We need a small robot car for our online shop: four driven mecanum wheels, so it can also slide sideways and spin on the spot. It's for people learning to code, at home or in a classroom. It should follow a line of 19 mm black tape, notice obstacles ahead and to either side, have lamps and a buzzer, and answer our app and our infrared remote. The course is written for an ESP32 controller on the UNO outline (68.6 x 53.4 mm, standard holes and headers). Power is the pair of protected 18650 cells we already sell: 7.4 V together, each 18.4 mm across and up to 69 mm long. We expect to sell 20,000 cars a year.

It ships built, in a carton with 250 x 200 x 170 mm for the car, wiring included, and should weigh under 850 g with its cells. It has to carry 0.3 kg of add-ons on top, do 0.5 m/s on a hard floor, climb a 10 degree ramp with that load, and clear a 10 mm cable cover. Couriers will drop the carton from 1 m. What comes back to us is mostly loose wheels, battery covers that burst open and leads plugged in the wrong place, so please design against those. Cells must change without tools, and anything broken should come off with ordinary hand tools, so that we can post a spare instead of taking the car back.

It'll sell at about $60, so parts and assembly have to stay under $22 without the cells. The factory makes plastic teaching kits. It can't run a mould for any part over 150 mm long, and the line works by hand and does no gluing.

---

## What the car has to push and carry

I allow 765 g for the car and add the 300 g payload: 1.065 kg, or 10.4 N. A stiff car on an uneven floor can stand on two diagonal wheels, so with the payload on the centre line one wheel must carry 10.4 / 2 = 5.2 N. The ramp needs 10.4 x sin 10° = 1.8 N, plus about 0.5 N of rolling drag: 2.3 N in all.

## Layout and drive

| Choice | Option | At the brief's limits | Result |
|---|---|---|---|
| Decks | One | The motor brackets leave a lane 62 wide; lengthwise in it, controller, battery box, head and line sensors take 226 of 250 mm, with no room for lamps, buzzer or add-ons | out |
| | Two, 40 apart | Motors and line sensors below, the other boards above | chosen |
| Motors | Metal gears and encoders | Several times the price, four times over | out on cost |
| | Plastic TT gearmotors | 0.03 N m rated, 0.08 stalled | chosen |
| Wheels | 48 mm | 24 − 11.2 (half gearbox) − 0.8 (gap) − 3 (deck) − 2.4 (screw heads) = 6.6 mm of clearance | out |
| | 60 mm | 11.5 mm under the lowest part | chosen |
| Side view | Three fixed sensors | Three boards, three leads | out on cost |
| | One ultrasonic head, turned 90° each way | One SG90 servo | chosen |

At rated torque four wheels push 4 x 0.03 / 0.03 = 4.0 N, against 2.3 N needed. At 1200 degrees a second the car does 20.9 x 0.03 = 0.63 m/s. The motors point toward the middle of the car, so nothing of them stands out beyond the wheels.

## Wheels that roll on a true circle

Nine rollers stand at 45° on a 24.25 mm radius. Each is 11.5 mm thick in the middle and 8.6 at the ends, so its outline follows the 60 mm wheel. Where one roller hands over to the next, the radius drops by less than 0.05 mm.

A one-piece wheel would need nine slanted core pulls for the pins. I split it into two halves with pockets that open toward the joint, so each mould pulls straight along the axle. Left and right hands then need four moulds, all small.

Each roller turns on a 2 mm steel pin. With 5.2 N in the middle of a 25.6 mm span, the stress is (5.2 x 25.6 / 4) / 0.785 = 42 MPa, which is low for steel. There are no ball bearings: 36 rollers would need too many for the price.

Against loose wheels, one 2.6 x 30 screw clamps hub cap, wheel and coupling to the gearmotor's output shaft. The coupling's hexagon takes the torque, so the screw does not.

## From wheel to deck

The wheel's middle is 41 mm outboard of the bracket's screws. A stalled wheel's slanted rollers also push sideways with 0.08 / 0.03 = 2.7 N at the floor, 18 mm below the bracket, so the moment is 5.2 x 41 + 2.7 x 18 = 262 N mm. The bracket's foot bears 2.5 mm inboard of its two M3 screws, so together they hold 262 / 2.5 + 5 = 110 N. That is little for a thread in aluminium.

The deck is the weaker side. Counting only the 14 mm strip under the bracket, less two 3.1 mm holes, the stress is 262 / (7.8 x 3² / 6) = 22 MPa. Polycarbonate yields near 60, so passing loads are safe. Under a standing load it creeps, most at the edges of the holes, so a loaded car left for weeks needs a test, as do hard knocks; a wider bracket foot would lower the stress.

The decks are 223 mm long, beyond the mould limit, so they are cut from sheet. In 2 mm aluminium each would weigh about 110 g instead of 73, which takes the car to about 840 g. It would also short the small boards, which lie flat on the deck. I choose 3 mm polycarbonate. A 3 N payload midway between the tail standoffs, 86 apart, gives 3 x 86 / 4 = 65 N mm, or 2.4 MPa in the 18 mm strip behind the battery box.

## Tape and obstacles

Three reflective sensors stand 12.7 mm apart. On 19 mm tape the middle one sees black while the outer two are about 3 mm off its edges. They look through a window in the lower deck, 11.5 mm above the floor.

I allow 20 g for the head, which reaches 30 mm from its axis. Bringing it to 500 degrees a second in 0.05 s takes about 0.003 N m; the servo is rated at 0.05.

## Battery, leads and wrong plugs

The battery box stands at the tail, clear of the board stack, so its lid lifts with nothing else removed. A catch at each end hooks under a barb whose holding face is nearly square to the pull. A straight pull does not lift it, but a fingernail draws it outward.

All nine three-pin headers share one order: signal, 5 V, ground. A lead on the wrong one still gets its 5 V the right way round. Each motor has its own resettable fuse. Stalled together, the motors draw 4 x 0.75 = 3 A from a 4 A rail. A 6 A slide switch cuts the pack.

Motor wires rise through two 20 mm holes in the upper deck. The leads of head, lamps, buzzer and receiver meet in one tied loop, which gives the head its slack.

## How the pieces are made

| Piece | Material | Process | What it asks of the shape |
|---|---|---|---|
| Decks | polycarbonate, 3 mm | routed | flat, no mould; inner corners of at least 1 mm radius, for a 2 mm cutter |
| Mask of the head | polycarbonate, 2.5 mm | routed, bent hot | one straight bend, the same inner corners |
| Standoffs, board posts | brass C360 | hexagon bar, cut and tapped | a blind thread in each end of a standoff, one right through a post |
| Motor brackets | aluminium 6063-T6 | extruded bar, sawn, drilled, tapped | screw ports along the bar |
| Wheel halves, hub caps | ABS | moulded | straight pull, draft along the axle |
| Couplings | PA6 | moulded | 0.08 mm press on the shaft |
| Roller cores | PP | moulded | bore from two core pins |
| Roller skins | TPE | moulded over the core | seam round the middle |
| Battery box, lid | ABS | moulded | a slide at each end |
| Contacts | steel DC01, nickelled | stamped | barbs instead of glue |
| Contact springs | spring steel, nickelled | coiled | – |
| Boards | FR4 | etched, soldered | – |

Gearmotors, servo, sensors, switch, plugs, pins and screws are bought.

## Assembly and spares

1. Bolt brackets to gearmotors, then screw them to the lower deck from below.
2. Fit the line board and six standoffs.
3. Load the upper deck on the bench, screw it down, then add controller, shield and head.
4. Press nine pins into each outer wheel half, slide on the rollers, close with five screws, and fit the wheels.
5. Plug in and tie the leads, fit cells and lid, and push in the power plug last.

A wheel comes off with one screw. With its plug off and its two bracket screws out, a gearmotor slides out sideways under the upper deck.

## Check against the brief

| Target | Verdict |
|---|---|
| 250 x 200 x 170 mm | met: 223 x 179 x about 152, over the cable loop |
| Under 850 g | 765 g estimated; to be weighed |
| 0.3 kg on top | met for strength; fixing room is only a strip at the tail and a nose hole. That stays open: the shop has to give the add-ons' sizes, and larger ones need a plate above the boards |
| 0.5 m/s | met by working, 0.63; to be timed loaded |
| Sideways, spin on the spot | the rollers' slants and four separate drives allow both; how true they run without encoders is to be tested |
| 10° ramp | met by working with all wheels down, 4.0 N against 2.3 |
| 10 mm clearance | 11.5 under the car with flat decks; their sag under load, and climbing over the cover, to be tested |
| 19 mm tape | spacing fits; reading height to be tested |
| Obstacles ahead and to the sides | covered by one head turning 90° each way; range, and the lead's slack at both ends of travel, to be tested |
| Lamps, buzzer, remote, app | two lamps, a buzzer and a 38 kHz receiver are fitted, and the app uses the ESP32's radio; the remote's frequency is to be confirmed, and both links tried |
| UNO outline, 18650 pair | met. The controller's socket at AREF has 10 pins, as 8 would miss the two I2C pins of later UNO boards. It would run about 0.5 mm into the head of a screw in the hole beside it, so the controller only rests on that post, and screws hold it on the other three |
| 1 m carton drop | to be tested, with packing that holds the car by its decks: 60 x 11.7 / 41 = 17 N on one wheel, nine times its share of the car, brings the strip under a bracket to yield |
| Loose wheels, open lids | clamped and latched; to be tested in the drop, and the wheel screw's grip also after long running, since it clamps plastic, which creeps |
| Wrong leads | missed: three-pin leads get the right supply on any three-pin header, but motor plugs can be swapped and header plugs reversed. Every lead needs keyed plugs that fit only their own sockets, by pin count or a blocked pin; room for them on the shield has to be worked out |
| Cells without tools, spares with hand tools | met |
| Mould limit, no glue | met; longest moulding 92 mm |
| $22 | not costed; served by TT motors, plain roller bores, one turning sensor and cut decks. Parts and hand work must be priced before release, with the routing of 40,000 decks a year |

The weak spots are my own trades. Acrylic can crack in a hard drop, and broken edges cut, so decks and mask are polycarbonate, which is far tougher. It has to be routed, since a laser chars it, and that costs more time. It also bends about a third more than acrylic, which eats into the clearance under the car. The cable loop is the highest part, so the packing must protect it. The header plugs have no key and can go on backwards. Without encoders, straight running depends on how alike the motors are.

Still to be drawn into the model that follows, and its release waits for them:

- plugs that cannot be swapped or turned round

design.py (build123d, millimetres) builds the pieces and their assembly, and ends with product, the parts list, where each made piece names the folder of its shop programs. Its other words: bodies: what moves as one, the first standing still; joins: how the copies of a body hold; joints: a tree, each at 0 in the pose drawn; holds_by: the pair that keeps a setting, or hand, or load; stops: copies that meet at the end of a range; couples: gears, screws, belts and cables; rolls: how it runs on the floor; cables: drawn only; order: each copy with the way it comes from, and how far; show: about six seconds of the product at work; along: threaded on before the wire is fixed; in_place: wound, tied or threaded where it sits; carries: the load of its use; yearly: how many are made in a year; spec: the ratings, loads, sizes and flows of such a product; drives: what moves each axis; tools: tool points with their payload. Part 1 of 3:

FILE: design.py
"""The nose points to -y and the car's left side to +x."""

from functools import cache
from math import acos, cos, degrees, hypot, pi, radians, sin, sqrt, tan

from build123d import *


# ---- Mecanum wheel: z along the axle, 0 in the middle of the tread ----
WHEEL_R, WHEEL_W = 30, 30
ROLLERS, ROLLER_ANGLE, ROLLER_CIRCLE, ROLLER_L, ROLLER_END_D = 9, 45, 24.25, 25, 8.6
ROLLER_SKIN, ROLLER_BORE, ROLLER_COLLAR_D, ROLLER_COLLAR_L = 1.6, 2.15, 4.4, 1.3
ROLLER_PIN_D, ROLLER_PIN_L, ROLLER_END_PLAY = 2, 32, 0.2
PIN_PRESS, PIN_PLAY, PIN_LEAD_IN = 0.08, 0.16, 0.4  # a pin is pressed into the outer half and lies free in the inner one
ROLLER_SEAM = (0.3, 0.1)  # width and depth of the mould's seam
ROLLER_ROOM = (6.45, 5.05)  # clear radius at a roller's middle and at its end
LOBE_ROWS = [  # z; circle, angle and radius of a lobe; circle, angle and radius of a root
    (5.5, 23.2, 26.5, 3.1, 21.6, 46, 1.6),
    (7.8, 24.5, 24, 4.1, 22.4, 47, 1.4),
    (10.3, 24.8, 23, 4.4, 23, 48, 1.2),
    (12.4, 24.8, 23.3, 4, 22.7, 47.6, 1.6),
    (13.8, 24.3, 23.8, 3.1, 22, 47, 2.4),
    (14.6, 22.9, 24.3, 2.6, 21.1, 46.5, 3.6),
    (15.1, 20.2, 24.8, 2.6, 19.9, 46, 5),
]
DRUM_R, DRUM_END, WEB_Z, WHEEL_WALL = 17.3, -7, 0, 2
GROOVE_R, GROOVE_TOP = 20.9, 12.8  # coring behind the face
CAP_SEAT_R, DISH_R, DISH_FLOOR = 15, 17.2, 9
WHEEL_SCREWS, WHEEL_SCREW_CIRCLE, WHEEL_SCREW = 5, 13.8, (2.2, 8)
HUB_D, HUB_HEX = 10, 6
CAP_R, CAP_DEPTH, CAP_SPOKES, CAP_SEAT_Z = 14.75, 3.8, 5, 11.8
CAP_WINDOWS = [(5.2, 0.9, 5.6), (7, 0.55, 2.5)]  # from this radius, half widths inside and outside
CAP_GATE_FLAT = 0.4  # sinks the gate's stub, so that it stays clear of the wheel's well
CAP_BOSS, CENTRE_SCREW, CENTRE_HOLE = (7.4, 7), (2.6, 30), 2.9
COUPLING_D, COUPLING_FROM, COUPLING_PEG = 8, 11, 8.5
COUPLING_PRESS = 0.08  # tight on the shaft
HUB_PLAY = 0.1  # the wheel slides onto the coupling's hexagon by hand, and the centre screw clamps it on the shoulder

# ---- TT gearmotor, bought whole: z along the output shaft, the motor on +x, the halves part at z = 0 ----
BOX_HALF, BOX_END, BOX_CORNER, BOX_WALL = 11.2, 25.2, 5, 1.4
CASE_DEPTH, LID_HEIGHT, CRADLE_END = 8.5, 10.3, 36
NOSE_TAB, NOSE_TAB_W, NOSE_TAB_T, NOSE_HOLE = 16, 5.2, 1.3, (13.6, 2.6)
MOUNT_X, MOUNT_PITCH, MOUNT_D = 20, 17.5, 3.1  # TT gearmotor mounting holes
CASE_SCREW_AT, CASE_SCREW, CASE_SCREW_SEAT = (22.4, 5.3), (1.7, 14), 8.3
BLOCK, BLOCK_R, CORNER_HOLE = (17.2, 3.3), 3.2, (23.4, 9.2, 1.8)  # the screw blocks inside
PEGS, PEG_D, PEG_H = [(-8.1, 8.1), (7.2, 9.1)], 1.6, 2.5
LUG_X, LUG_L, LUG_W, LUG_H = 29.5, 3, 5, 0.8
SHAFT_D, SHAFT_FLATS, SHAFT_FLAT_L, SHAFT_ENDS, SHAFT_BORE = 5.4, 3.7, 7, (-17.4, 19.4), (1.9, 9)  # TT output shaft
RUNNING_PLAY = 0.06
GEAR_PIN_X, GEAR_PIN_D, GEAR_PIN_L, GEAR_PIN_FOOT, GEAR_BORE = 11.25, 2, 16, -6.8, 2.05
MODULE, PRESSURE_ANGLE, BACKLASH = 0.5, 20, 0.08
PINION, CROWN_TEETH = (8, 0.3), 26  # teeth and profile shift
CROWN_PINION, IDLER_WHEEL = (9, 0.35), (36, -0.35)
IDLER_PINION, MIDDLE_WHEEL = (16, 0.5), (28, 0)
MIDDLE_PINION, OUTPUT_WHEEL = (14, 0.4), (30, 0.1)
CROWN_Z, CROWN_RING = (-4.2, -2.8, -1.7, 2.9), (6.3, 7.2)  # underside, root and tip of the crown teeth, top of its pinion
IDLER_Z, MIDDLE_Z, OUTPUT_Z = (-1.2, 0.8, 5.45), (2.95, 4.9, 7.9), (5.5, 7.9)
END_PLAY = 0.05
MOTOR_D, MOTOR_FLATS, MOTOR_CAN_L, MOTOR_L = 20, 15, 20, 25  # size 130 motor
MOTOR_NOSE, MOTOR_TAIL, MOTOR_SHAFT = (6, 1.6), (10, 2), (2, 9.5)
PINION_L, KNURL = 4.5, (2.15, 0.15, 12)  # the motor shaft's knurl: crests, depth, teeth
STRAP_T, STRAP_TIP, STRAP_WIDTHS = 0.8, 27.5, (10, 7, 13.6)  # at the lug, the waist and the back
MOTOR_TAG, MOTOR_TIE_X, MOTOR_WIRE_AT = (47, 5.2, -10.5), 43.5, (4.5, -8.2)  # the tie holds both wires on the can's flat

# ---- Chassis ----
WHEELBASE, TRACK = 150, 149
DECK_T, LOWER_Z, STANDOFF_L, POST_L, HEX_AF, STANDOFF_THREAD = 3, 15, 40, 15, 4.7, 7
TAP_DRILL, TAP_RUNOUT, STANDOFF_CHAMFER = 2.5, 2.5, 0.45
LOWER_TOP = LOWER_Z + DECK_T
UPPER_Z = LOWER_TOP + STANDOFF_L
UPPER_TOP = UPPER_Z + DECK_T
DECK_OUTLINE = [  # x, y and radius of each corner on the left side, from nose to tail
    (44.5, -114, 5), (55.5, -77, 12), (55.5, -54, 10), (44, -38, 10), (44, 38, 10),
    (55.5, 54, 10), (55.5, 77, 12), (46.5, 109, 4.5), (39, 109, 3), (35.5, 105.5, 3),
]
STANDOFFS = [(side * x, y) for side in (1, -1) for x, y in ((43, -104), (39.5, 0), (43, 104))]
M3_CLEAR, M2_CLEAR, M16_CLEAR = 3.4, 2.4, 2
M3_CLOSE = 3.1  # the screws in these holes locate the brackets and the gearmotors
CABLE_HOLE_D, CABLE_HOLES = 20, (-38, 33.5)
LOWER_SLOTS, UPPER_SLOTS, SLOT_L = [(24, -109), (23, 97)], [(23, 97)], 11  # for add-ons
LOWER_SPARES, NOSE_SPARE = [(20, -22), (22, 10), (12, 70), (24, 84)], (-107, 6)
GEARBOX_X = 36  # its inner face
WHEEL_OFFSET = TRACK / 2 - GEARBOX_X - CASE_DEPTH
BRACKET_T, BRACKET_H, BRACKET_SLIT = 5, 24, 1.2
BRACKET_W, BRACKET_PORTS, BRACKET_THREAD = 14, 9, 7
CORNERS = {  # side, end, hand of the wheel, and the angle at which it stands
    "front left": (1, -1, 1, 34), "front right": (-1, -1, -1, 29),
    "rear left": (1, 1, -1, 0), "rear right": (-1, 1, 1, 20),
}

# ---- Head ----
PAN_Y = -76
SERVO_W, SERVO_BODY, SERVO_EARS, SERVO_HOLES = 12.2, (-6, 17), (-10.6, 21.6), (-8.5, 19.5)  # SG90, along y from the shaft
SERVO_Z = dict(bottom=-17.2, seam=-12.7, ear=2.4, body=6.8, cover=11.2, shaft=14.6)  # from the ears' underside
SERVO_LEAD_WAY = (4.6, 1.4)  # a notch in the deck's window passes the lead beside the case
SPLINE, SPLINE_L = (4.8, 0.25, 20), 3  # SG90 spline: crests, depth, teeth
HORN_HUB, HORN_REACH, HORN_T, HORN_HOLES = 6.9, 16, 1.5, 11
MASK_T, MASK_Y, FOOT_Z, FOOT_HALF, FOOT_END, MASK_BEND = 2.5, -88, 73.6, 16.3, -67, 2.5
MASK_OUTLINE = [(11.5, 109.8, 25), (27.2, 113.8, 3.4), (24.3, 103, 6), (26.4, 98, 14), (26.4, 84.2, 10)]  # x, z, radius
CHIN = [19, 15.6, 13.2, 12.4, 13.2, 15, FOOT_HALF]  # half widths through the bend
EYE_Z, EYE_PITCH, EYE_D, EYE_L = 93, 26, 16, 12
SONAR_SIZE, SONAR_HOLES, SONAR_HEADER_Y, EYE_LEGS = (47.6, 21.8), (43.2, 17.4), 8.3, 10
MASK_WINDOW, MASK_MOUTH = (11, 3.8), (12, 5.4, 85.8)

# ---- Boards ----
BOARD_T, PITCH, PIN, PIN_GRIP, PIN_HOLE, TAIL = 1.6, 2.54, 0.64, 0.6, 1, 2.8
MODULE_W, MODULE_REAR, MODULE_FRONT, MODULE_HOLES, MODULE_HOLE_D, MODULE_HEADER_Y = 23.4, 11.7, -19, 16, 4.8, 5.2
TAB_BITES, TAB_PITCH, TAB_BITE_R, TAB_BITE_DEPTH = 4, 0.95, 0.5, 0.15  # where a small board was broken from its panel
LINE_Y, LINE_FRONT, LINE_HEAD_W, LINE_NECK, SENSOR_Y, SENSOR_PITCH = -89, -21.1, 31, -9.4, -16.1, 12.7
SENSOR_BODY, SENSOR_LEGS = (4.9, 6.4, 6.5), (2.3, 2.54)  # ITR20001
LAMP_AT, SIDE_MODULE_AT = (28.3, -94), (37, -55)
LED_LEGS_Y, BUZZER_Y, BUZZER_LEGS, BUZZER_LIFT, RECEIVER_Y = -7.5, -8.5, 7.6, 3.2, -12
HEADER_H, HEADER_PIN, ANGLED_Z, ANGLED_GAP, SOCKET_H, PLUG_L = 2.5, 6, 4.4, 2, 8.5, 14
UNO_SIZE, UNO_AT = (68.6, 53.4), (3, 3)  # Arduino UNO outline, holes and headers, from the board's middle
UNO_HOLES, UNO_HOLE_D = [(20.3, 24.1), (-31.7, 19.1), (-31.7, -8.9), (19.1, -24.1)], 3.2  # at the last the socket leaves no room for a screw's head
UNO_HEADERS = [(10, 4.07, -24.13), (8, -20.31, -24.13), (8, -2.53, 24.13), (6, -22.85, 24.13)]  # pins, x, y
CONTROLLER_Z = UPPER_TOP + POST_L
SHIELD_Z = CONTROLLER_Z + BOARD_T + SOCKET_H + HEADER_H
JACK_AT, JACK_L, JACK_AXIS, BARREL = (25.4, 19), 13.8, 6.3, (5.5, 2.1, 9.5)  # DC 5.5 x 2.1
PLUG_GRIP = 33  # from the barrel's shoulder to the end of the bend guard
JACK_LEGS = [(0, 0, 90), (6, 0, 90), (3, 4.7, 0)]
XH_PITCH, XH_DEPTH, XH_H = 2.5, 5.75, 7  # JST XH
MOTOR_SOCKETS, SPARE_SOCKET, SERIAL_SOCKET = [(28, -6.5), (17, -4), (28, 2.5), (17, 5)], (28.5, 22), (-15, -5)
SHIELD_HEADERS = {  # pins, x, y
    "line": (5, -25, 2.5), "sonar": (4, -12, 1.5), "servo": (3, -26.5, 18), "left lamp": (3, -16.5, 18),
    "right lamp": (3, -16.5, 10.5), "buzzer": (3, -26.5, 10.5), "receiver": (3, -26.5, -5),
}

WIRE_D, PACK_WIRE_D, POWER_WIRE_D, BUNDLE_D = 1.3, 1.6, 1.9, 9  # 26, 22 and 20 AWG

# ---- Battery box ----
BATTERY_Y, BATTERY_SIZE, BATTERY_SEAM, BATTERY_WALL, BATTERY_CORNER = 65.5, (92, 43, 22.5), 15, 1.5, 2.5
BATTERY_FILLET, BATTERY_ROOT = 0.75, 0.7  # inside, where the walls meet the floor, and round the root of the cross wall
LID_BEVEL = 2  # along both long edges
CELL_D, CELL_L, CELL_Y, CELL_Z = 18.4, 69, 10, 10.8  # 18650, with its protection disc and button
BATTERY_SCREWS, BATTERY_BOSS, CRADLES = (-28, 14), 2.6, (-18, 4)
CONTACT_T, CONTACT_H, CONTACT_W, CONTACT_SLOT, CONTACT_LIP, BRIDGE_X = 0.5, 15, 13, 0.65, 0.95, -43.4
CONTACT_BARB = (0.35, 2.5, 4.3)  # its reach, and the heights of its foot and its tip
CONTACT_TAG, CONTACT_HOLE, CONTACT_TAG_HOLE = (4, 3.6), 1.6, 16.6
PIP_D, PIP_H, PIP_Y = 3.5, 0.8, CELL_Z - BATTERY_WALL  # meets a cell's button ahead of the slot's lips, or centres a spring
SPRING_D, SPRING_WIRE, SPRING_FITTED, SPRING_FREE = 7, 0.6, 6, 11
END_CONTACT_X = BRIDGE_X + CONTACT_T + SPRING_FITTED + CELL_L + PIP_H
SWITCH_Y, SWITCH_Z = 12.3, 12.5
SWITCH_BODY, SWITCH_KNOB, SWITCH_KNOB_L, SWITCH_TRAVEL, SWITCH_PITCH, SWITCH_TAG_L = (6.4, 12.7, 6.7), 3.9, 3, 2.2, 4.7, 2.8  # 1101M2, tags cropped
SWITCH_ARM, SWITCH_HOOK = (3.2, 1.3), (2.4, 0.55)  # width and thickness; width and reach
HOOK_WINDOW = 1.5  # how far the mould's pin stands out under the hook
LEAD_Y, LEAD_Z, LEAD_HOLE = -13.5, 11.7, (4.4, 2.3)
CATCH_W, CATCH_L, CATCH_T, CATCH_Z = 9, 10.6, 1.4, 6.5
NAIL_ROOM, NAIL_BEVEL = 2.2, 0.7  # below a catch's tip and behind it
BARB, BARB_RAMPS = 0.6, (25, 85)  # degrees to the pull, going on and coming off

BASE = (Align.CENTER, Align.CENTER, Align.MIN)
DRAFT = 0.6
SHUT_OFF = 3.5  # the draft where one half of a mould shuts on the other


def polar(radius, angle):
    return radius * cos(radians(angle)), radius * sin(radians(angle))


def both(points):
    """The points and their mirror images across the x axis."""
    return [(x, side * y) for x, y in points for side in (1, -1)]


def turned(outline):
    """An outline of (radius, z) corners, revolved about z."""
    with BuildPart() as part:
        with BuildSketch(Plane.XZ):
            Polygon(*outline, align=None)
        revolve(axis=Axis.Z)
    return part.part


def pillar(d, root, tip, draft=DRAFT):
    """A round boss or core pin on the z axis: d across at its root, drafted toward its tip."""
    small = d / 2 - abs(tip - root) * tan(radians(draft))
    return turned([(0, root), (d / 2, root), (small, tip), (0, tip)])


def core_pin(d, tip, root):
    """A moulded hole on the z axis: d across at its narrow end."""
    return pillar(d, tip, root, -DRAFT)


def serrated(d, depth, teeth, z):
    """The section of a straight knurl or spline, d over its crests."""
    with BuildSketch(Plane.XY.offset(z)) as sketch:
        Polygon(*[polar(d / 2 - depth * (k % 2), 180 / teeth * k) for k in range(2 * teeth)], align=None)
    return sketch.sketch


def slab(x0, x1, y0, y1, z0, z1):
    return Solid.make_box(x1 - x0, y1 - y0, z1 - z0, Plane((x0, y0, z0)))


# ---- Wheel ----
def roller_radius(s):
    """The roller's radius at s from its middle, which keeps the tread on the wheel's circle."""
    middle = WHEEL_R - ROLLER_CIRCLE
    return middle - (middle - ROLLER_END_D / 2) * (2 * s / ROLLER_L) ** 2


def roller_plane(s=0, hand=1):
    """Square to the first roller's axis, s from its middle."""
    axis = Vector(0, hand * cos(radians(ROLLER_ANGLE)), sin(radians(ROLLER_ANGLE)))
    return Plane(Vector(ROLLER_CIRCLE, 0, 0) + axis * s, x_dir=(1, 0, 0), z_dir=axis)


def barrel(inset, half_length):
    """The roller's outline, inset, as a solid of revolution."""
    end = roller_radius(half_length) - inset
    with BuildPart() as part:
        with BuildSketch(Plane.XZ):
            with BuildLine():
                ThreePointArc((end, -half_length), (roller_radius(0) - inset, 0), (end, half_length))
                Polyline((end, half_length), (0, half_length), (0, -half_length), (end, -half_length))
            make_face()
        revolve(axis=Axis.Z)
    return part.part


@cache
def roller_core_blank():
    with BuildPart() as part:
        add(barrel(ROLLER_SKIN, ROLLER_L / 2 - ROLLER_COLLAR_L))
        Cylinder(ROLLER_COLLAR_D / 2, ROLLER_L + 0.2)  # thrust collars stand proud of the skin
    return part.part


def make_roller_core():
    with BuildPart() as part:
        add(roller_core_blank())
        add([core_pin(ROLLER_BORE, 0, end * ROLLER_L) for end in (1, -1)], mode=Mode.SUBTRACT)
    return part.part


def make_roller_skin():
    with BuildPart() as part:
        add(barrel(0, ROLLER_L / 2))
        fillet(part.edges().filter_by(GeomType.CIRCLE).filter_by(Plane.XY), 0.5)
        (wide, deep), crown = ROLLER_SEAM, roller_radius(0)
        add(turned([(crown - deep, 0), (crown + deep, -wide), (crown + deep, wide)]), mode=Mode.SUBTRACT)
        add(roller_core_blank(), mode=Mode.SUBTRACT)
    return part.part


def arch(radius, reach, flare, funnel=0):
    """A half round that opens toward +y, so that the mould's core draws out of it. funnel: how much more each side opens beyond the throat."""
    with BuildSketch() as sketch:
        with BuildLine():
            ThreePointArc(polar(radius, -flare), (0, -radius), polar(radius, 180 + flare))
            side = [(radius + y * tan(radians(flare)) + more, y) for y, more in ((ROLLER_PIN_D / 2, 0), (reach, funnel))[not funnel:]]
            Polyline(polar(radius, 180 + flare), *[(-x, y) for x, y in side], *reversed(side), polar(radius, -flare))
        make_face()
    return sketch.sketch.face()


@cache
def roller_room(play):
    """What one roller and the end of its pin take out of a wheel half. A seat with play is a funnel, which finds its pin as the wheel is closed."""
    seat = ROLLER_L / 2 + 0.1 + ROLLER_END_PLAY
    pin_r, pin_end, funnel = (ROLLER_PIN_D + play) / 2, ROLLER_PIN_L / 2 + 0.15, PIN_LEAD_IN * (play > 0)
    levels = [(seat - 1, PIN_LEAD_IN), (seat, PIN_LEAD_IN), (seat + PIN_LEAD_IN, 0), (pin_end, 0)]
    with BuildPart() as pocket:
        loft([roller_plane(s) * arch(pin_r + more, 7, 1, 3 * funnel) for s, more in levels], ruled=True)
        with BuildSketch(Plane(roller_plane().origin, x_dir=roller_plane().y_dir, z_dir=(1, 0, 0))):
            wall = lambda s, more=0: (pin_r - 0.15 + (pin_end - s) * tan(radians(46)) + more, s)  # behind the pin's end, drafted to the axle
            Polygon((-2, seat - 1), wall(seat - 1, 3 * funnel), wall((seat + pin_end) / 2), wall(pin_end), (-2, pin_end), align=None)
        extrude(amount=ROLLER_COLLAR_D, both=True, mode=Mode.INTERSECT)
    with BuildPart() as room:
        loft([roller_plane(s) * arch(r, 9, 2) for s, r in zip((0, seat), ROLLER_ROOM)], ruled=True)
        add(pocket.part)
    return room.part


def roller_rooms(play):
    return [Rot(0, 0, 360 / ROLLERS * k) * roller_room(play) for k in range(ROLLERS)]


def lobed_outline(z, lobe_circle, lobe_angle, lobe_r, root, root_angle, root_r):
    """One level of a side plate: round lobes and round roots, joined by straight flanks."""
    pitch = 360 / ROLLERS
    rounds = [
        (Vector(*polar(radius, angle + k * pitch), z), r)
        for k in range(ROLLERS)
        for radius, angle, r in ((lobe_circle, lobe_angle, lobe_r), (root + root_r, root_angle, -root_r))
    ]
    flanks = []
    for (a, ra), (b, rb) in zip(rounds, rounds[1:] + rounds[:1]):
        out = (b - a).normalized().rotate(Axis.Z, -degrees(acos((ra - rb) / (b - a).length)))
        flanks.append(Edge.make_line(a + out * ra, b + out * rb))
    edges = []
    for flank, following in zip(flanks, flanks[1:] + flanks[:1]):
        edges += [flank, Edge.make_tangent_arc(flank @ 1, flank % 1, following @ 0)]
    return Face(Wire(edges))


@cache
def lobed_disc():
    """The side plate of a right-hand wheel half, still solid."""
    with BuildPart() as part:
        loft([lobed_outline(*level) for level in LOBE_ROWS])
        split(bisect_by=Plane.XY.offset(WHEEL_W / 2), keep=Keep.BOTTOM)
    return part.part


def wheel_screws():
    return [polar(WHEEL_SCREW_CIRCLE, 360 / WHEEL_SCREWS * k) for k in range(WHEEL_SCREWS)]


def drum_key(play):
    """The lug that clocks the two halves, midway between two screws."""
    return slab(-DRUM_R - 1, -CAP_SEAT_R + 0.5, -1.5 - play, 1.5 + play, -1.5 - play, 1.5 + play)


@cache
def outer_half_blank():
    face, web_top = WHEEL_W / 2, WEB_Z + WHEEL_WALL
    with BuildPart() as part:
        add(lobed_disc())
        add(turned([(0, 0), (GROOVE_R + 0.3, 0), (GROOVE_R, GROOVE_TOP), (0, GROOVE_TOP)]), mode=Mode.SUBTRACT)
        add(turned([(0, WEB_Z), (CAP_SEAT_R, WEB_Z), (CAP_SEAT_R + 0.2, DRUM_END), (DRUM_R - 0.5, DRUM_END), (DRUM_R - 0.2, DRUM_END + 0.3), (DRUM_R + 0.1, GROOVE_TOP + 0.5), (0, GROOVE_TOP + 0.5)]))
        add(turned([(0, CAP_BOSS[1]), (CAP_BOSS[0] / 2, CAP_BOSS[1]), (CAP_BOSS[0] / 2 + 0.2, web_top), (CAP_SEAT_R - 0.3, web_top), (CAP_SEAT_R, face - 0.5), (CAP_SEAT_R + 0.5, face + 0.01), (0, face + 0.01)]), mode=Mode.SUBTRACT)
        with Locations(*wheel_screws()):
            add(pillar(2.3 * WHEEL_SCREW[0], WEB_Z + 0.5, DRUM_END))
            add(pillar(0.85 * WHEEL_SCREW[0], DRUM_END, WEB_Z + 0.3), mode=Mode.SUBTRACT)
        add(core_pin(CENTRE_HOLE, WEB_Z, face), mode=Mode.SUBTRACT)
        add(Pos(0, 0, DRUM_END) * drum_key(0.1), mode=Mode.SUBTRACT)
    return part.part


@cache
def inner_half_blank():
    """Drawn face up like the outer half; it is turned over in the wheel."""
    face, joint = WHEEL_W / 2, -DRUM_END
    with BuildPart() as part:
        add(lobed_disc())
        add(turned([(0, 0), (GROOVE_R + 0.3, 0), (GROOVE_R, GROOVE_TOP), (0, GROOVE_TOP)]), mode=Mode.SUBTRACT)
        add(turned([(0, WEB_Z), (HUB_D / 2 - 0.1, WEB_Z), (HUB_D / 2, joint), (DRUM_R - 0.1, joint), (DRUM_R - 0.05, joint - 1), (DRUM_R + 1.1, joint - 1), (DISH_R + 1.9, GROOVE_TOP + 0.5), (0, GROOVE_TOP + 0.5)]))
        add(turned([(0, DISH_FLOOR), (DISH_R - 0.9, DISH_FLOOR), (DISH_R, face - 1.4), (DISH_R + 0.4, face - 0.5), (DISH_R + 1.3, face + 0.01), (0, face + 0.01)]), mode=Mode.SUBTRACT)
        add(Pos(0, 0, joint) * drum_key(0) & pillar(2 * DRUM_R, joint - 2, joint + 0.5, 0))
        with Locations(*wheel_screws()):
            Hole(WHEEL_SCREW[0] / 2 + 0.1)
        with BuildSketch(Plane.XY.offset(DISH_FLOOR)):
            RegularPolygon(HUB_HEX / 2, 6, major_radius=False)
        extrude(amount=WEB_Z - DISH_FLOOR, taper=DRAFT, mode=Mode.SUBTRACT)
        with BuildSketch(Plane.XY.offset(DISH_FLOOR)):
            RegularPolygon(HUB_HEX / 2 + 0.3, 6, major_radius=False)
        extrude(amount=-0.7, taper=30, mode=Mode.SUBTRACT)  # lead-in
    return part.part


@cache
def make_outer_half_rh():
    with BuildPart() as part:
        add(outer_half_blank())
        add(roller_rooms(-PIN_PRESS), mode=Mode.SUBTRACT)
    return part.part


@cache
def make_inner_half_rh():
    with BuildPart() as part:
        add(inner_half_blank())
        add(roller_rooms(PIN_PLAY), mode=Mode.SUBTRACT)
    return part.part


def make_outer_half_lh():
    return mirror(make_outer_half_rh(), Plane.XZ)


def make_inner_half_lh():
    return mirror(make_inner_half_rh(), Plane.XZ)


def make_hub_cap():
    top, pitch = WHEEL_W / 2 - 0.2, 360 / CAP_SPOKES
    foot = top - CAP_DEPTH
    with BuildPart() as part:
        add(turned([(0, CAP_BOSS[1]), (CAP_BOSS[0] / 2 - 0.2, CAP_BOSS[1]), (CAP_BOSS[0] / 2 - 0.1, foot), (CAP_R, foot), (CAP_R - 0.1, top), (CAP_R - 1.4, top), (4.4, top - 1), (3.8, top - 0.4), (2.8, top - 0.4), (2.65, CAP_SEAT_Z), (0, CAP_SEAT_Z)]))
        Hole(CENTRE_HOLE / 2)
        split(bisect_by=Plane((CAP_R - CAP_GATE_FLAT, 0, foot), z_dir=(1, 0, tan(radians(DRAFT)))), keep=Keep.BOTTOM)
        for turn, (inner, half_in, half_out) in zip((0, pitch / 2), CAP_WINDOWS):
            with BuildSketch(Plane.XY.offset(foot - 0.1)) as window:
                Polygon((inner, -half_in), (CAP_R, -half_out), (CAP_R, half_out), (inner, half_in), align=None)
                Circle(CAP_R - 1.8, mode=Mode.INTERSECT)
                fillet(window.vertices(), 0.5)
            opening = extrude(amount=CAP_DEPTH + 0.2, taper=-2, mode=Mode.PRIVATE)
            with PolarLocations(0, CAP_SPOKES, turn):
                add(opening, mode=Mode.SUBTRACT)
    return part.part


def double_d(d, flats):
    with BuildSketch() as sketch:
        Circle(d / 2)
        Rectangle(d + 1, flats, mode=Mode.INTERSECT)
    return sketch.sketch


def make_coupling():
    """In the gearmotor's coordinates; its socket is pushed onto the TT shaft, 5.4 with flats at 3.7, and reaches over the root of the flats."""
    shoulder, flats_from = WHEEL_OFFSET - DISH_FLOOR, SHAFT_ENDS[1] - SHAFT_FLAT_L + 0.2
    with BuildPart() as part:
        add(pillar(COUPLING_D, shoulder, COUPLING_FROM))
        with BuildSketch(Plane.XY.offset(shoulder)):
            RegularPolygon((HUB_HEX - HUB_PLAY) / 2, 6, major_radius=False)
        extrude(amount=COUPLING_PEG, taper=DRAFT)
        chamfer(part.edges().group_by(Axis.Z)[-1], 0.4)
        extrude(Plane.XY.offset(flats_from) * double_d(SHAFT_D - COUPLING_PRESS, SHAFT_FLATS - COUPLING_PRESS), SHAFT_ENDS[1] - flats_from, mode=Mode.SUBTRACT)
        loft([Plane.XY.offset(flats_from + z) * double_d(SHAFT_D + wider, SHAFT_FLATS + thicker) for z, wider, thicker in ((0, 0.1, 0.6), (0.8, -0.2, -0.2))], mode=Mode.SUBTRACT)  # lead-in
        add(core_pin(SHAFT_D + 0.2, flats_from, COUPLING_FROM), mode=Mode.SUBTRACT)
        chamfer(part.faces().sort_by(Axis.Z)[0].inner_wires()[0].edges(), 0.3)
        add(core_pin(CENTRE_HOLE, SHAFT_ENDS[1], shoulder + COUPLING_PEG), mode=Mode.SUBTRACT)
    return part.part


# ---- Gearmotor ----
def involute(angle):
    return tan(angle) - angle


def tooth_half_angle(teeth, shift, radius):
    """Half a tooth's width at this radius, in radians."""
    pitch_r, pressure = MODULE * teeth / 2, radians(PRESSURE_ANGLE)
    thickness = MODULE * (pi / 2 + 2 * shift * tan(pressure)) - BACKLASH / 2
    return thickness / 2 / pitch_r + involute(pressure) - involute(acos(min(pitch_r * cos(pressure) / radius, 1)))


def gear(teeth, shift, z, gap_on_x=False):
    """An involute spur gear's outline at height z, with a tooth or a gap on +x. Small pinions are topped."""
    pitch_r = MODULE * teeth / 2
    root, tip = pitch_r + MODULE * (shift - 1.25), pitch_r + MODULE * (shift + (0.85 if teeth < 12 else 1))
    start = max(root, pitch_r * cos(radians(PRESSURE_ANGLE)))
    flank = [(r, degrees(tooth_half_angle(teeth, shift, r))) for r in (start + (tip - start) * f for f in (0, 0.3, 0.65, 1))]
    if start > root + 0.05:
        flank[0] = (start + 0.04, flank[0][1])
        flank.insert(0, (root, flank[0][1]))
    flanks = []
    for k in range(teeth):
        middle = (k + gap_on_x / 2) * 360 / teeth
        flanks.append([Vector(*polar(r, middle - a), z) for r, a in flank])
        flanks.append([Vector(*polar(r, middle + a), z) for r, a in reversed(flank)])
    edges = []
    for points, following in zip(flanks, flanks[1:] + flanks[:1]):
        edges += [Edge.make_spline(points), Edge.make_line(points[-1], following[0])]
    return Face(Wire(edges))


def make_pinion():
    with BuildPart() as part:
        extrude(gear(*PINION, 0), PINION_L, dir=(0, 0, 1))
        extrude(serrated(*KNURL, 0), PINION_L, mode=Mode.SUBTRACT)  # as pressed on the motor's knurled 2 mm shaft
    return part.part


def crown_tooth_section(radius):
    """The rack that rolls with the motor pinion at this radius of the crown."""
    teeth, (_, root, tip, _) = PINION[0], CROWN_Z
    rolling = radius * teeth / CROWN_TEETH
    slope = tan(acos(MODULE * teeth / 2 * cos(radians(PRESSURE_ANGLE)) / rolling))
    half = rolling * (pi / teeth - tooth_half_angle(*PINION, rolling)) - BACKLASH
    low, high = (min(half - (z + rolling) * slope, 0.6) for z in (root, tip))
    corners = [(-low, root - 0.2), (low, root - 0.2), (low, root), (high, tip), (-high, tip), (-low, root)]
    return Face(Wire.make_polygon([(radius, y, z) for y, z in corners]))


def make_crown_gear():
    under, root, _, top = CROWN_Z
    with BuildPart() as tooth:
        loft([crown_tooth_section(radius) for radius in CROWN_RING], ruled=True)
    with BuildPart() as part:
        add(pillar(2 * CROWN_RING[1] + 0.2, under, root))
        with PolarLocations(0, CROWN_TEETH, 180 / CROWN_TEETH):
            add(tooth.part)
        extrude(gear(*CROWN_PINION, root), top - root, dir=(0, 0, 1))
        Hole(GEAR_BORE / 2)
    return part.part


def shaft_bore():
    """The running clearance round the output shaft."""
    return pillar(SHAFT_D + RUNNING_PLAY, LID_HEIGHT, -CASE_DEPTH, 0)


def compound_gear(wheel, pinion, levels, bore):
    under, step, top = levels
    with BuildPart() as part:
        extrude(gear(*wheel, under), step - under, dir=(0, 0, 1))
        extrude(gear(*pinion, step, gap_on_x=True), top - step, dir=(0, 0, 1))
        add(bore, mode=Mode.SUBTRACT)
    return part.part


def make_idler_gear():
    return compound_gear(IDLER_WHEEL, IDLER_PINION, IDLER_Z, shaft_bore())


def make_middle_gear():
    return compound_gear(MIDDLE_WHEEL, MIDDLE_PINION, MIDDLE_Z, pillar(GEAR_BORE, 0, LID_HEIGHT, 0))


def make_output_shaft():
    (low, high), (under, top) = SHAFT_ENDS, OUTPUT_Z
    with BuildPart() as part:
        extrude(gear(*OUTPUT_WHEEL, under), top - under, dir=(0, 0, 1))
        r = SHAFT_D / 2
        add(turned([(0, low), (r - 0.3, low), (r, low + 0.3), (r, high - 0.3), (r - 0.3, high), (0, high)]))
        with Locations((0, 0, low), (0, 0, high - SHAFT_FLAT_L)), GridLocations(1, SHAFT_FLATS + r, 1, 2):
            Box(SHAFT_D, r, SHAFT_FLAT_L, align=BASE, mode=Mode.SUBTRACT)
        add(pillar(SHAFT_D + 1.8, top, LID_HEIGHT - BOX_WALL - END_PLAY))  # thrust collar
        bore, depth = SHAFT_BORE
        add([pillar(bore, low, low + depth, 0), pillar(bore, high, high - depth, 0)], mode=Mode.SUBTRACT)  # the wheel's screw cuts its thread in either end
    return part.part


def motor_section(grow):
    """Across a size 130 motor, 20 with flats at 15; x is the gearbox's y."""
    return double_d(MOTOR_D + 2 * grow, MOTOR_FLATS + 2 * grow)


def gearbox_half(height):
    """What case and lid share, standing on the joint face."""
    ceiling, inner = height - BOX_WALL, BOX_HALF - BOX_WALL
    with BuildPart() as part:
        with BuildSketch() as plan:
            with Locations((-BOX_HALF, 0)):
                Rectangle(BOX_HALF + BOX_END, 2 * BOX_HALF, align=(Align.MIN, Align.CENTER))
            fillet(plan.vertices().group_by(Axis.X)[0], BOX_CORNER)
        extrude(amount=height, taper=DRAFT)
        fillet(part.edges().group_by(Axis.Z)[-1].filter_by_position(Axis.X, -BOX_HALF, BOX_END - 1), 0.8)
        extrude(Plane.YZ.offset(BOX_END - 1) * motor_section(CASE_DEPTH - MOTOR_FLATS / 2), CRADLE_END - BOX_END + 1)
        split(bisect_by=Plane.XY)
        with BuildSketch():
            with Locations((-NOSE_TAB, 0)):
                RectangleRounded(NOSE_TAB - inner - 0.5, NOSE_TAB_W, 0.8, align=(Align.MIN, Align.CENTER))
            with Locations((-NOSE_HOLE[0], 0)):
                Circle(NOSE_HOLE[1] / 2, mode=Mode.SUBTRACT)
        extrude(amount=NOSE_TAB_T)

        with BuildSketch() as room:
            half = [(-inner, inner), (BLOCK[0], inner), BLOCK, (BOX_END - BOX_WALL, BLOCK[1])]
            Polygon(*[(x, -y) for x, y in half], *reversed(half), align=None)
            fillet(room.vertices().group_by(Axis.X)[0], BOX_CORNER - BOX_WALL)
            fillet([v for v in room.vertices() if abs(v.X - BLOCK[0]) + abs(abs(v.Y) - BLOCK[1]) < 0.01], BLOCK_R)
        extrude(amount=ceiling, taper=DRAFT, mode=Mode.SUBTRACT)
        with Locations(*both(PEGS)):
            add(pillar(PEG_D + 2.3, ceiling + 0.3, 0))
        seat = Plane((BOX_END, 0, MOTOR_FLATS / 2), z_dir=(1, 0, -tan(radians(DRAFT))))
        pocket = extrude(Plane.YZ.offset(BOX_END - 1) * motor_section(0.05), MOTOR_L, mode=Mode.PRIVATE)
        add(pocket.split(seat), mode=Mode.SUBTRACT)
        with Locations(Plane.YZ.offset(BOX_END)):
            Cylinder(MOTOR_NOSE[0] / 2 + 0.05, 4, mode=Mode.SUBTRACT)

        with BuildSketch(Plane.XZ):
            Polygon((LUG_X, CASE_DEPTH), (LUG_X + LUG_L, CASE_DEPTH), (LUG_X + 1, CASE_DEPTH + LUG_H), (LUG_X, CASE_DEPTH + LUG_H), align=None)
        extrude(amount=LUG_W / 2, both=True)
        add(slab(LUG_X - 1.8, LUG_X, -LUG_W / 2, LUG_W / 2, 0, height), mode=Mode.SUBTRACT)
        with Locations(*both([(MOUNT_X, MOUNT_PITCH / 2)])):
            add(core_pin(MOUNT_D, height, 0), mode=Mode.SUBTRACT)
        with Locations(*both([CORNER_HOLE[:2]])):
            add(core_pin(CORNER_HOLE[2], height, 0), mode=Mode.SUBTRACT)
    return part.part


def make_gearbox_case():
    floor = BOX_WALL - CASE_DEPTH
    with BuildPart() as part:
        add(mirror(gearbox_half(CASE_DEPTH), Plane.XY, mode=Mode.PRIVATE))
        add(pillar(SHAFT_D + 2.2, floor - 0.3, IDLER_Z[0] - END_PLAY))
        add(shaft_bore(), mode=Mode.SUBTRACT)
        with Locations((GEAR_PIN_X, 0)):
            add(pillar(GEAR_PIN_D + 2.4, floor - 0.3, CROWN_Z[0] - END_PLAY))
            add(pillar(GEAR_PIN_D, 0, GEAR_PIN_FOOT, 0), mode=Mode.SUBTRACT)
        with Locations(*both(PEGS)):
            add(turned([(0, 0), (PEG_D / 2, 0), (PEG_D / 2, PEG_H - 0.3), (PEG_D / 2 - 0.3, PEG_H), (0, PEG_H)]))
            add(core_pin(PEG_D, -BOX_WALL, -CASE_DEPTH), mode=Mode.SUBTRACT)
        with Locations(*both([CASE_SCREW_AT])):
            add(pillar(CASE_SCREW[0], 0, floor, 0), mode=Mode.SUBTRACT)
    return part.part


def make_gearbox_lid():
    ceiling = LID_HEIGHT - BOX_WALL
    with BuildPart() as part:
        add(gearbox_half(LID_HEIGHT))
        add(shaft_bore(), mode=Mode.SUBTRACT)
        with Locations((GEAR_PIN_X, 0)):
            add(pillar(GEAR_PIN_D + 2.4, ceiling + 0.3, MIDDLE_Z[2] + END_PLAY))
            add(pillar(GEAR_PIN_D, 0, GEAR_PIN_FOOT + GEAR_PIN_L + 0.25, 0), mode=Mode.SUBTRACT)
        with Locations(*both(PEGS)):
            add(core_pin(PEG_D, ceiling, 0), mode=Mode.SUBTRACT)
        with Locations(*both([CASE_SCREW_AT])):
            add([core_pin(CASE_SCREW[0] + 0.15, CASE_SCREW_SEAT, 0), core_pin(2 * CASE_SCREW[0] + 0.1, CASE_SCREW_SEAT, LID_HEIGHT)], mode=Mode.SUBTRACT)
    return part.part


def strap_section(grow):
    """The strap's inner face seen along y, grown by its thickness; the legs open a little toward the tips."""
    back = BOX_END + MOTOR_L
    leg = lambda x: CASE_DEPTH + (CRADLE_END - x) * tan(radians(DRAFT)) + grow
    with BuildSketch(Plane.XZ) as sketch:
        Polygon((STRAP_TIP, -leg(STRAP_TIP)), (back + grow, -leg(back)), (back + grow, leg(back)), (STRAP_TIP, leg(STRAP_TIP)), align=None)
        fillet(sketch.vertices().group_by(Axis.X)[-1], 2 + grow)
    return sketch.sketch


def make_motor_strap():
    back, (lug, waist, wide) = BOX_END + MOTOR_L, (w / 2 for w in STRAP_WIDTHS)
    half = [(STRAP_TIP, lug), (CRADLE_END - 1, lug), (CRADLE_END + 1, waist), (back - 2, waist), (back, wide), (back + STRAP_T, wide)]
    with BuildPart() as part:
        extrude(strap_section(STRAP_T), wide, both=True)
        extrude(strap_section(0), wide, both=True, mode=Mode.SUBTRACT)
        with BuildSketch():
            Polygon(*[(x, -y) for x, y in half], *reversed(half), align=None)
            with Locations((LUG_X, 0)):
                Rectangle(LUG_L + 0.3, LUG_W + 0.3, align=(Align.MIN, Align.CENTER), mode=Mode.SUBTRACT)
        extrude(amount=LID_HEIGHT, both=True, mode=Mode.INTERSECT)
        with Locations(Plane.YZ.offset(back)):
            Cylinder(MOTOR_TAIL[0] / 2 + 0.05, 4, mode=Mode.SUBTRACT)
    return part.part


def make_motor_can():
    """Size 130; like the end cap and the rotor it has its front face at z = 0 and its shaft toward +z."""
    with BuildPart() as part:
        extrude(motor_section(0), -MOTOR_CAN_L)
        fillet(part.edges().group_by(Axis.Z)[-1], 0.8)
        Cylinder(MOTOR_NOSE[0] / 2, MOTOR_NOSE[1], align=BASE)
        Hole(MOTOR_SHAFT[0] / 2 + 0.03)
        with Locations((0, 0, -MOTOR_CAN_L)), GridLocations(MOTOR_D, 1, 2, 1):
            Box(1.4, 3, 2, align=BASE, mode=Mode.SUBTRACT)  # crimps
    return part.part


def make_motor_cap():
    with BuildPart() as part:
        extrude(Plane.XY.offset(-MOTOR_L) * motor_section(0), MOTOR_L - MOTOR_CAN_L)
        fillet(part.edges().group_by(Axis.Z)[0], 1.6)
        add(pillar(MOTOR_TAIL[0], -MOTOR_L, -MOTOR_L - MOTOR_TAIL[1], 0))
        Hole(MOTOR_SHAFT[0] / 2 + 0.03)
        x, y, z = MOTOR_TAG
        for side in (1, -1):
            add(slab(side * y - 0.9, side * y + 0.9, z, -MOTOR_FLATS / 2 + 1, BOX_END - x - 0.2, BOX_END - x + 0.2))  # solder tags
    return part.part


def make_motor_rotor():
    knurl_from = MOTOR_SHAFT[1] - PINION_L
    with BuildPart() as part:
        add(pillar(MOTOR_SHAFT[0], knurl_from, -MOTOR_L - MOTOR_TAIL[1] - 1, 0))
        extrude(serrated(*KNURL, knurl_from), PINION_L)
    return part.part


# ---- Chassis ----
def round_corners(sketch, corners):
    """Rounds the corners at (x, y, radius) of the sketch in hand, and those at -x."""
    for x, y, radius in corners:
        fillet([v for v in sketch.vertices() if hypot(abs(v.X) - x, v.Y - y) < 0.01], radius)


def symmetric(corners):
    return [c[:2] for c in corners] + [(-c[0], c[1]) for c in reversed(corners)]


def either_side(points):
    return [(side * x, y) for x, y in points for side in (1, -1)]


def module_places():
    """The two lamp boards, the buzzer board and the receiver board, in plan."""
    (lamp_x, lamp_y), (side_x, side_y) = LAMP_AT, SIDE_MODULE_AT
    return [Pos(lamp_x, lamp_y), Pos(-lamp_x, lamp_y), Pos(-side_x, side_y) * Rot(0, 0, -90), Pos(side_x, side_y) * Rot(0, 0, 90)]


def bracket_screws():
    x, y = GEARBOX_X - BRACKET_T / 2, WHEELBASE / 2 - MOUNT_X
    return [(side * x, end * y + port * BRACKET_PORTS / 2) for side, end, *_ in CORNERS.values() for port in (1, -1)]


def post_places():
    return [(UNO_AT[0] + x, UNO_AT[1] + y) for x, y in UNO_HOLES]


def deck_blank(slots):
    with BuildSketch() as plan:
        Polygon(*symmetric(DECK_OUTLINE), align=None)
        round_corners(plan, DECK_OUTLINE)
        with Locations(*STANDOFFS):
            Circle(M3_CLEAR / 2, mode=Mode.SUBTRACT)
        with Locations(*[(0, y) for y in CABLE_HOLES]):
            Circle(CABLE_HOLE_D / 2, mode=Mode.SUBTRACT)
        with Locations(*either_side(slots)):
            SlotOverall(SLOT_L, M3_CLEAR, mode=Mode.SUBTRACT)
    return plan.sketch


def make_lower_deck():
    with BuildPart() as part:
        with BuildSketch():
            add(deck_blank(LOWER_SLOTS))
            with Locations(*bracket_screws()):
                Circle(M3_CLOSE / 2, mode=Mode.SUBTRACT)
            with Locations(*either_side(LOWER_SPARES + [(MODULE_HOLES / 2, LINE_Y)])):
                Circle(M3_CLEAR / 2, mode=Mode.SUBTRACT)
            with Locations((0, LINE_Y + SENSOR_Y)):
                RectangleRounded(LINE_HEAD_W + 0.6, SENSOR_BODY[1] + 1.4, 1, mode=Mode.SUBTRACT)
            with Locations((0, LINE_Y + MODULE_HEADER_Y)):
                SlotCenterToCenter(4 * PITCH, DECK_T, mode=Mode.SUBTRACT)  # room for solder tails
        extrude(amount=DECK_T)
    return part.part


def make_upper_deck():
    with BuildPart() as part:
        with BuildSketch() as plan:
            add(deck_blank(UPPER_SLOTS))
            with Locations(*post_places(), *[(x, BATTERY_Y) for x in BATTERY_SCREWS]):
                Circle(M3_CLEAR / 2, mode=Mode.SUBTRACT)
            with Locations((0, NOSE_SPARE[0])):
                Circle(NOSE_SPARE[1] / 2, mode=Mode.SUBTRACT)
            with Locations((0, PAN_Y + sum(SERVO_BODY) / 2)):
                RectangleRounded(SERVO_W + 0.6, SERVO_BODY[1] - SERVO_BODY[0] + 0.6, 1, mode=Mode.SUBTRACT)
                SlotCenterToCenter(SERVO_HOLES[1] - SERVO_HOLES[0], M2_CLEAR - 0.2, rotation=90, mode=Mode.SUBTRACT)
            with Locations((0, PAN_Y + SERVO_BODY[0] - 0.3)):
                RectangleRounded(SERVO_LEAD_WAY[0], 2 * SERVO_LEAD_WAY[1], 1, mode=Mode.SUBTRACT)
            legs = [(LED_LEGS_Y, PITCH), (LED_LEGS_Y, PITCH), (BUZZER_Y, BUZZER_LEGS), (RECEIVER_Y, 2 * PITCH)]
            for place, leg_row in zip(module_places(), legs):
                with Locations(place), GridLocations(MODULE_HOLES, 1, 2, 1):
                    Circle(M3_CLEAR / 2, mode=Mode.SUBTRACT)
                for y, span in (leg_row, (MODULE_HEADER_Y, 2 * PITCH)):
                    with Locations(place * Pos(0, y)):
                        SlotCenterToCenter(span, DECK_T, mode=Mode.SUBTRACT)  # room for solder tails
        extrude(amount=DECK_T)
    return part.part


def hex_bar(across_flats, length, chamfer_size):
    corner = across_flats / sqrt(3)
    with BuildPart() as part:
        with BuildSketch():
            RegularPolygon(corner, 6)
        extrude(amount=length)
        land, rim = across_flats / 2 - 0.05, corner + 0.05
        add(turned([(0, 0), (land, 0), (rim, chamfer_size), (rim, length - chamfer_size), (land, length), (0, length)]), mode=Mode.INTERSECT)
    return part.part


def make_standoff():
    drilled = STANDOFF_THREAD + TAP_RUNOUT
    hole = turned([(0, 0), (1.5, 0), (1.5, STANDOFF_THREAD), (TAP_DRILL / 2, STANDOFF_THREAD), (TAP_DRILL / 2, drilled), (0, drilled + 0.3 * TAP_DRILL)])
    with BuildPart() as part:
        add(hex_bar(HEX_AF, STANDOFF_L, STANDOFF_CHAMFER))
        with Locations(Pos(), Pos(0, 0, STANDOFF_L) * Rot(180, 0, 0)):
            add(hole, mode=Mode.SUBTRACT)
    return part.part


def make_board_post():
    with BuildPart() as part:
        add(hex_bar(HEX_AF, POST_L, STANDOFF_CHAMFER))
        Hole(1.5)  # M3 through
    return part.part


def bracket_section():
    """An extruded bar with two open screw ports."""
    with BuildSketch() as section:
        RectangleRounded(BRACKET_W, BRACKET_T, 0.8)
        with GridLocations(BRACKET_PORTS, 1, 2, 1):
            Circle(TAP_DRILL / 2, mode=Mode.SUBTRACT)
        with GridLocations(BRACKET_W, 1, 2, 1):
            Rectangle(BRACKET_W - BRACKET_PORTS, BRACKET_SLIT, mode=Mode.SUBTRACT)
    return section.sketch


def bracket_holes():
    return [WHEEL_R - LOWER_TOP + side * MOUNT_PITCH / 2 for side in (1, -1)]


def make_motor_bracket():
    with BuildPart() as part:
        extrude(bracket_section(), BRACKET_H)
        with GridLocations(BRACKET_PORTS, 1, 2, 1):
            Cylinder(1.5, BRACKET_THREAD, align=BASE, mode=Mode.SUBTRACT)  # M3
        with Locations(*[Pos(0, 0, z) * Rot(90, 0, 0) for z in bracket_holes()]):
            Hole(M3_CLOSE / 2)
    return part.part


# ---- Head ----
BEND_Z, BEND_Y = FOOT_Z + MASK_T + MASK_BEND, MASK_Y + MASK_T + MASK_BEND


def sonar_screws():
    return [(x * SONAR_HOLES[0] / 2, y * SONAR_HOLES[1] / 2) for x in (1, -1) for y in (1, -1)]


def mask_face():
    """The upright part, with the car's z as its y."""
    with BuildSketch() as face:
        Polygon(*symmetric(MASK_OUTLINE + [(CHIN[0], BEND_Z)])[::-1], align=None)
        round_corners(face, MASK_OUTLINE)
        with Locations((0, EYE_Z)):
            with GridLocations(EYE_PITCH, 1, 2, 1):
                Circle(EYE_D / 2 + 0.3, mode=Mode.SUBTRACT)
            with Locations(*sonar_screws()):
                Circle(M16_CLEAR / 2, mode=Mode.SUBTRACT)
            with Locations((0, SONAR_HEADER_Y)):
                RectangleRounded(*MASK_WINDOW, 1, mode=Mode.SUBTRACT)
        with Locations((0, MASK_MOUTH[2])):
            SlotOverall(*MASK_MOUTH[:2], mode=Mode.SUBTRACT)
    return face.sketch


def mask_foot():
    with BuildSketch() as foot:
        Polygon(*symmetric([(FOOT_HALF, BEND_Y), (FOOT_HALF, FOOT_END)]), align=None)
        round_corners(foot, [(FOOT_HALF, FOOT_END, 4)])
        with Locations((0, PAN_Y)):
            Circle(HORN_HUB / 2 + 0.3, mode=Mode.SUBTRACT)
            with GridLocations(2 * HORN_HOLES, 1, 2, 1):
                Circle(M16_CLEAR / 2, mode=Mode.SUBTRACT)
    return foot.sketch

def make_mask():
    """One sheet, bent hot at the chin; in the car's coordinates."""
    outer = MASK_BEND + MASK_T
    with BuildPart() as neck:
        for k, half in enumerate(CHIN):
            turn = Pos(0, BEND_Y, BEND_Z) * Rot(90 * k / (len(CHIN) - 1), 0, 0)
            with BuildSketch(Plane(turn * Pos(0, -outer / 2 - 1))):
                Rectangle(2 * half, outer)
        loft(ruled=True)
        with BuildSketch(Plane.YZ), Locations((BEND_Y, BEND_Z)):
            Circle(outer)
            Circle(MASK_BEND, mode=Mode.SUBTRACT)
        extrude(amount=CHIN[0] + 1, both=True, mode=Mode.INTERSECT)
    with BuildPart() as part:
        extrude(Plane.XZ.offset(-MASK_Y) * mask_face(), MASK_T, dir=(0, 1, 0))
        add(neck.part)
        extrude(Plane.XY.offset(FOOT_Z) * mask_foot(), MASK_T, dir=(0, 0, 1))
    return part.part


def make_servo():
    z, half = SERVO_Z, SERVO_W / 2
    with BuildPart() as part:
        add(slab(-half, half, *SERVO_BODY, z["bottom"], z["body"]))
        fillet(part.edges().filter_by(Axis.Z), 0.6)
        for seam in (z["seam"], z["ear"]):
            with BuildSketch(Plane.XY.offset(seam)), Locations((0, sum(SERVO_BODY) / 2)):
                Rectangle(2 * SERVO_W, 3 * SERVO_W)
                RectangleRounded(SERVO_W - 0.4, SERVO_BODY[1] - SERVO_BODY[0] - 0.4, 0.4, mode=Mode.SUBTRACT)
            extrude(amount=0.3, mode=Mode.SUBTRACT)
        add(slab(-half, half, *SERVO_EARS, 0, z["ear"]))
        with Locations(*[(0, y) for y in SERVO_HOLES]):
            Hole(1.1)
        for hole, end in zip(SERVO_HOLES, SERVO_EARS):
            add(slab(-0.6, 0.6, *sorted((hole, end)), 0, z["ear"]), mode=Mode.SUBTRACT)
        with BuildSketch(Plane.XY.offset(z["body"])):
            Circle(half - 0.2)
            with Locations((0, half)):
                Circle(2.8)
        extrude(amount=z["cover"] - z["body"])
        fillet(part.edges().group_by(Axis.Z)[-1], 0.4)
        add(pillar(SPLINE[0] + 0.1, z["cover"], z["ear"], 0), mode=Mode.SUBTRACT)
        add(slab(-2.2, 2.2, SERVO_BODY[0], SERVO_BODY[0] + 1, z["seam"] - 1.6, z["seam"]), mode=Mode.SUBTRACT)  # lead exit
    return part.part


def make_servo_shaft():
    top = SERVO_Z["shaft"]
    with BuildPart() as part:
        add(pillar(SPLINE[0], SERVO_Z["ear"] + 0.05, top - SPLINE_L, 0))
        extrude(serrated(*SPLINE, top - SPLINE_L), SPLINE_L)
        add(pillar(2, top, top - 5, 0), mode=Mode.SUBTRACT)  # M2
    return part.part


HORN_Z = FOOT_Z + MASK_T - UPPER_TOP


def make_servo_horn():
    """The double arm that comes with the servo, in the servo's coordinates."""
    top, tip = SERVO_Z["shaft"], HORN_REACH - 2
    with BuildPart() as part:
        with BuildSketch(Plane.XY.offset(HORN_Z)):
            Polygon(*symmetric([(1, -2.9), (tip, -2), (tip, 2), (1, 2.9)]), align=None)
            with GridLocations(2 * tip, 1, 2, 1):
                Circle(2)
            with GridLocations(2 * HORN_HOLES, 1, 2, 1):
                Circle(0.9, mode=Mode.SUBTRACT)
            with Locations(*either_side([(x, 0) for x in (5.5, 7.5, tip)])):
                Circle(0.5, mode=Mode.SUBTRACT)
        extrude(amount=HORN_T)
        add(pillar(HORN_HUB, HORN_Z + HORN_T, top - SPLINE_L, 0))
        extrude(serrated(*SPLINE, top - SPLINE_L), SPLINE_L, mode=Mode.SUBTRACT)
        Hole(1.1)
    return part.part


# ---- Boards, with the holes for the parts that have legs ----
def row(count, x=0, y=0, pitch=PITCH):
    return [(x + (k - (count - 1) / 2) * pitch, y) for k in range(count)]


def upright_row(count, x, y, pitch):
    return [(x, y + along) for along, _ in row(count, pitch=pitch)]


def bare_board(outline, mounts, mount_d, legs, slots=()):
    with BuildPart() as part:
        with BuildSketch():
            add(outline)
            with Locations(*mounts):
                Circle(mount_d / 2, mode=Mode.SUBTRACT)
            with Locations(*legs):
                Circle(PIN_HOLE / 2, mode=Mode.SUBTRACT)
            for x, y, angle in slots:
                with Locations((x, y)):
                    SlotOverall(3, PIN_HOLE, rotation=angle, mode=Mode.SUBTRACT)
        extrude(amount=BOARD_T)
    return part.part


def plate(corners):
    with BuildSketch() as outline:
        Polygon(*symmetric(corners), align=None)
        round_corners(outline, corners)
    return outline.sketch


def oblong(size, radius):
    return plate([(size[0] / 2, side * size[1] / 2, radius) for side in (-1, 1)])


def broken_off(corners):
    """A small board's outline, with the bites of a panel tab in its front and its rear edge."""
    beyond = TAB_BITE_R - TAB_BITE_DEPTH
    with BuildSketch() as outline:
        add(plate(corners))
        with Locations((0, corners[0][1] - beyond), (0, corners[-1][1] + beyond)), GridLocations(TAB_PITCH, 1, TAB_BITES, 1):
            Circle(TAB_BITE_R, mode=Mode.SUBTRACT)
    return outline.sketch


def module_board(legs):
    outline = broken_off([(MODULE_W / 2, MODULE_FRONT, 2), (MODULE_W / 2, MODULE_REAR, 2)])
    return bare_board(outline, row(2, pitch=MODULE_HOLES), MODULE_HOLE_D, legs + row(3, y=MODULE_HEADER_Y))


def make_lamp_board():
    return module_board(row(2, y=LED_LEGS_Y))


def make_buzzer_board():
    return module_board(row(2, y=BUZZER_Y, pitch=BUZZER_LEGS))


def make_receiver_board():
    return module_board(row(3, y=RECEIVER_Y))


def sensor_legs(x=0, y=0):
    return [leg for side in (1, -1) for leg in row(2, x, y + side * SENSOR_LEGS[1] / 2, SENSOR_LEGS[0])]


def make_line_board():
    head, stem = LINE_HEAD_W / 2, MODULE_W / 2
    outline = broken_off([(head, LINE_FRONT, 1.2), (head, LINE_NECK, 1.2), (stem, LINE_NECK, 1.5), (stem, MODULE_REAR, 2)])
    legs = [leg for x, y in row(3, y=SENSOR_Y, pitch=SENSOR_PITCH) for leg in sensor_legs(x, y)]
    return bare_board(outline, row(2, pitch=MODULE_HOLES), MODULE_HOLE_D, legs + row(5, y=MODULE_HEADER_Y))


def make_sonar_board():
    legs = [leg for x, y in row(2, pitch=EYE_PITCH) for leg in upright_row(2, x, y, EYE_LEGS)]
    return bare_board(oblong(SONAR_SIZE, 1.5), sonar_screws(), M16_CLEAR, legs + row(4, y=SONAR_HEADER_Y))


def uno_legs():
    return [leg for header in UNO_HEADERS for leg in row(*header)]


def make_controller():
    slots = [(JACK_AT[0] + x, JACK_AT[1] + y, angle) for x, y, angle in JACK_LEGS]
    return bare_board(oblong(UNO_SIZE, 2), UNO_HOLES, UNO_HOLE_D, uno_legs(), slots)


def make_shield():
    legs = [leg for header in SHIELD_HEADERS.values() for leg in row(*header)]
    legs += [leg for x, y in MOTOR_SOCKETS + [SPARE_SOCKET] for leg in row(2, x, y, XH_PITCH)] + row(4, *SERIAL_SOCKET, XH_PITCH)
    return bare_board(oblong(UNO_SIZE, 2), [], UNO_HOLE_D, legs + uno_legs())


# ---- Bought parts on the boards: z = 0 is the face they stand on ----
def pins(places, z0, z1, size=PIN):
    return [slab(x - size / 2, x + size / 2, y - size / 2, y + size / 2, z0, z1) for x, y in places]


def make_header(count):
    """The strip of a pin header."""
    with BuildPart() as part:
        with BuildSketch():
            with Locations(*row(count)):
                RegularPolygon(PITCH / 2, 8, major_radius=False, rotation=22.5)
            Rectangle((count - 1) * PITCH, 1.8)
        extrude(amount=HEADER_H)
        add(pins(row(count), 0, HEADER_H), mode=Mode.SUBTRACT)
    return part.part


def make_header_pin():
    with BuildPart() as part:
        add(pins(row(1), -TAIL, HEADER_H + HEADER_PIN))
        chamfer(part.edges().group_by(Axis.Z)[-1], 0.15)
    return part.part


def make_angled_pin():
    half, tip = PIN / 2, ANGLED_GAP + HEADER_PIN
    with BuildPart() as part:
        with BuildSketch(Plane.YZ) as side:
            Polygon((half, -TAIL), (half, ANGLED_Z - half), (tip, ANGLED_Z - half), (tip, ANGLED_Z + half), (-half, ANGLED_Z + half), (-half, -TAIL), align=None)
            fillet(side.vertices().group_by(Axis.Y)[-1].sort_by(Axis.X)[0], 0.9)
        extrude(amount=half, both=True)
    return part.part


def make_socket(count):
    with BuildPart() as part:
        Box(count * PITCH, PITCH, SOCKET_H, align=BASE)
        add(pins(row(count), -TAIL, 0))
        add(pins(row(count), SOCKET_H - HEADER_PIN - 0.3, SOCKET_H, PIN_GRIP), mode=Mode.SUBTRACT)
    return part.part


def make_plug(count):
    """A crimp housing for 2.54 headers, with its mouth at z = 0."""
    with BuildPart() as part:
        Box(count * PITCH, PITCH, PLUG_L, align=BASE)
        add(pins(row(count), 0, HEADER_PIN + 0.3, PIN_GRIP), mode=Mode.SUBTRACT)
        with Locations(*[(x, PITCH / 2, 5) for x, _ in row(count)]):
            Box(1.5, 0.8, 4, mode=Mode.SUBTRACT)  # latch windows
    return part.part


def xh_body(count, shrink):
    width = (count - 1) * XH_PITCH + 4.9
    return (-width / 2 + shrink, width / 2 - shrink, -XH_DEPTH / 2 + shrink, XH_DEPTH / 2 - shrink)


def xh_key():
    return slab(-1, 1, -XH_DEPTH / 2, 0, 3.5, XH_H)
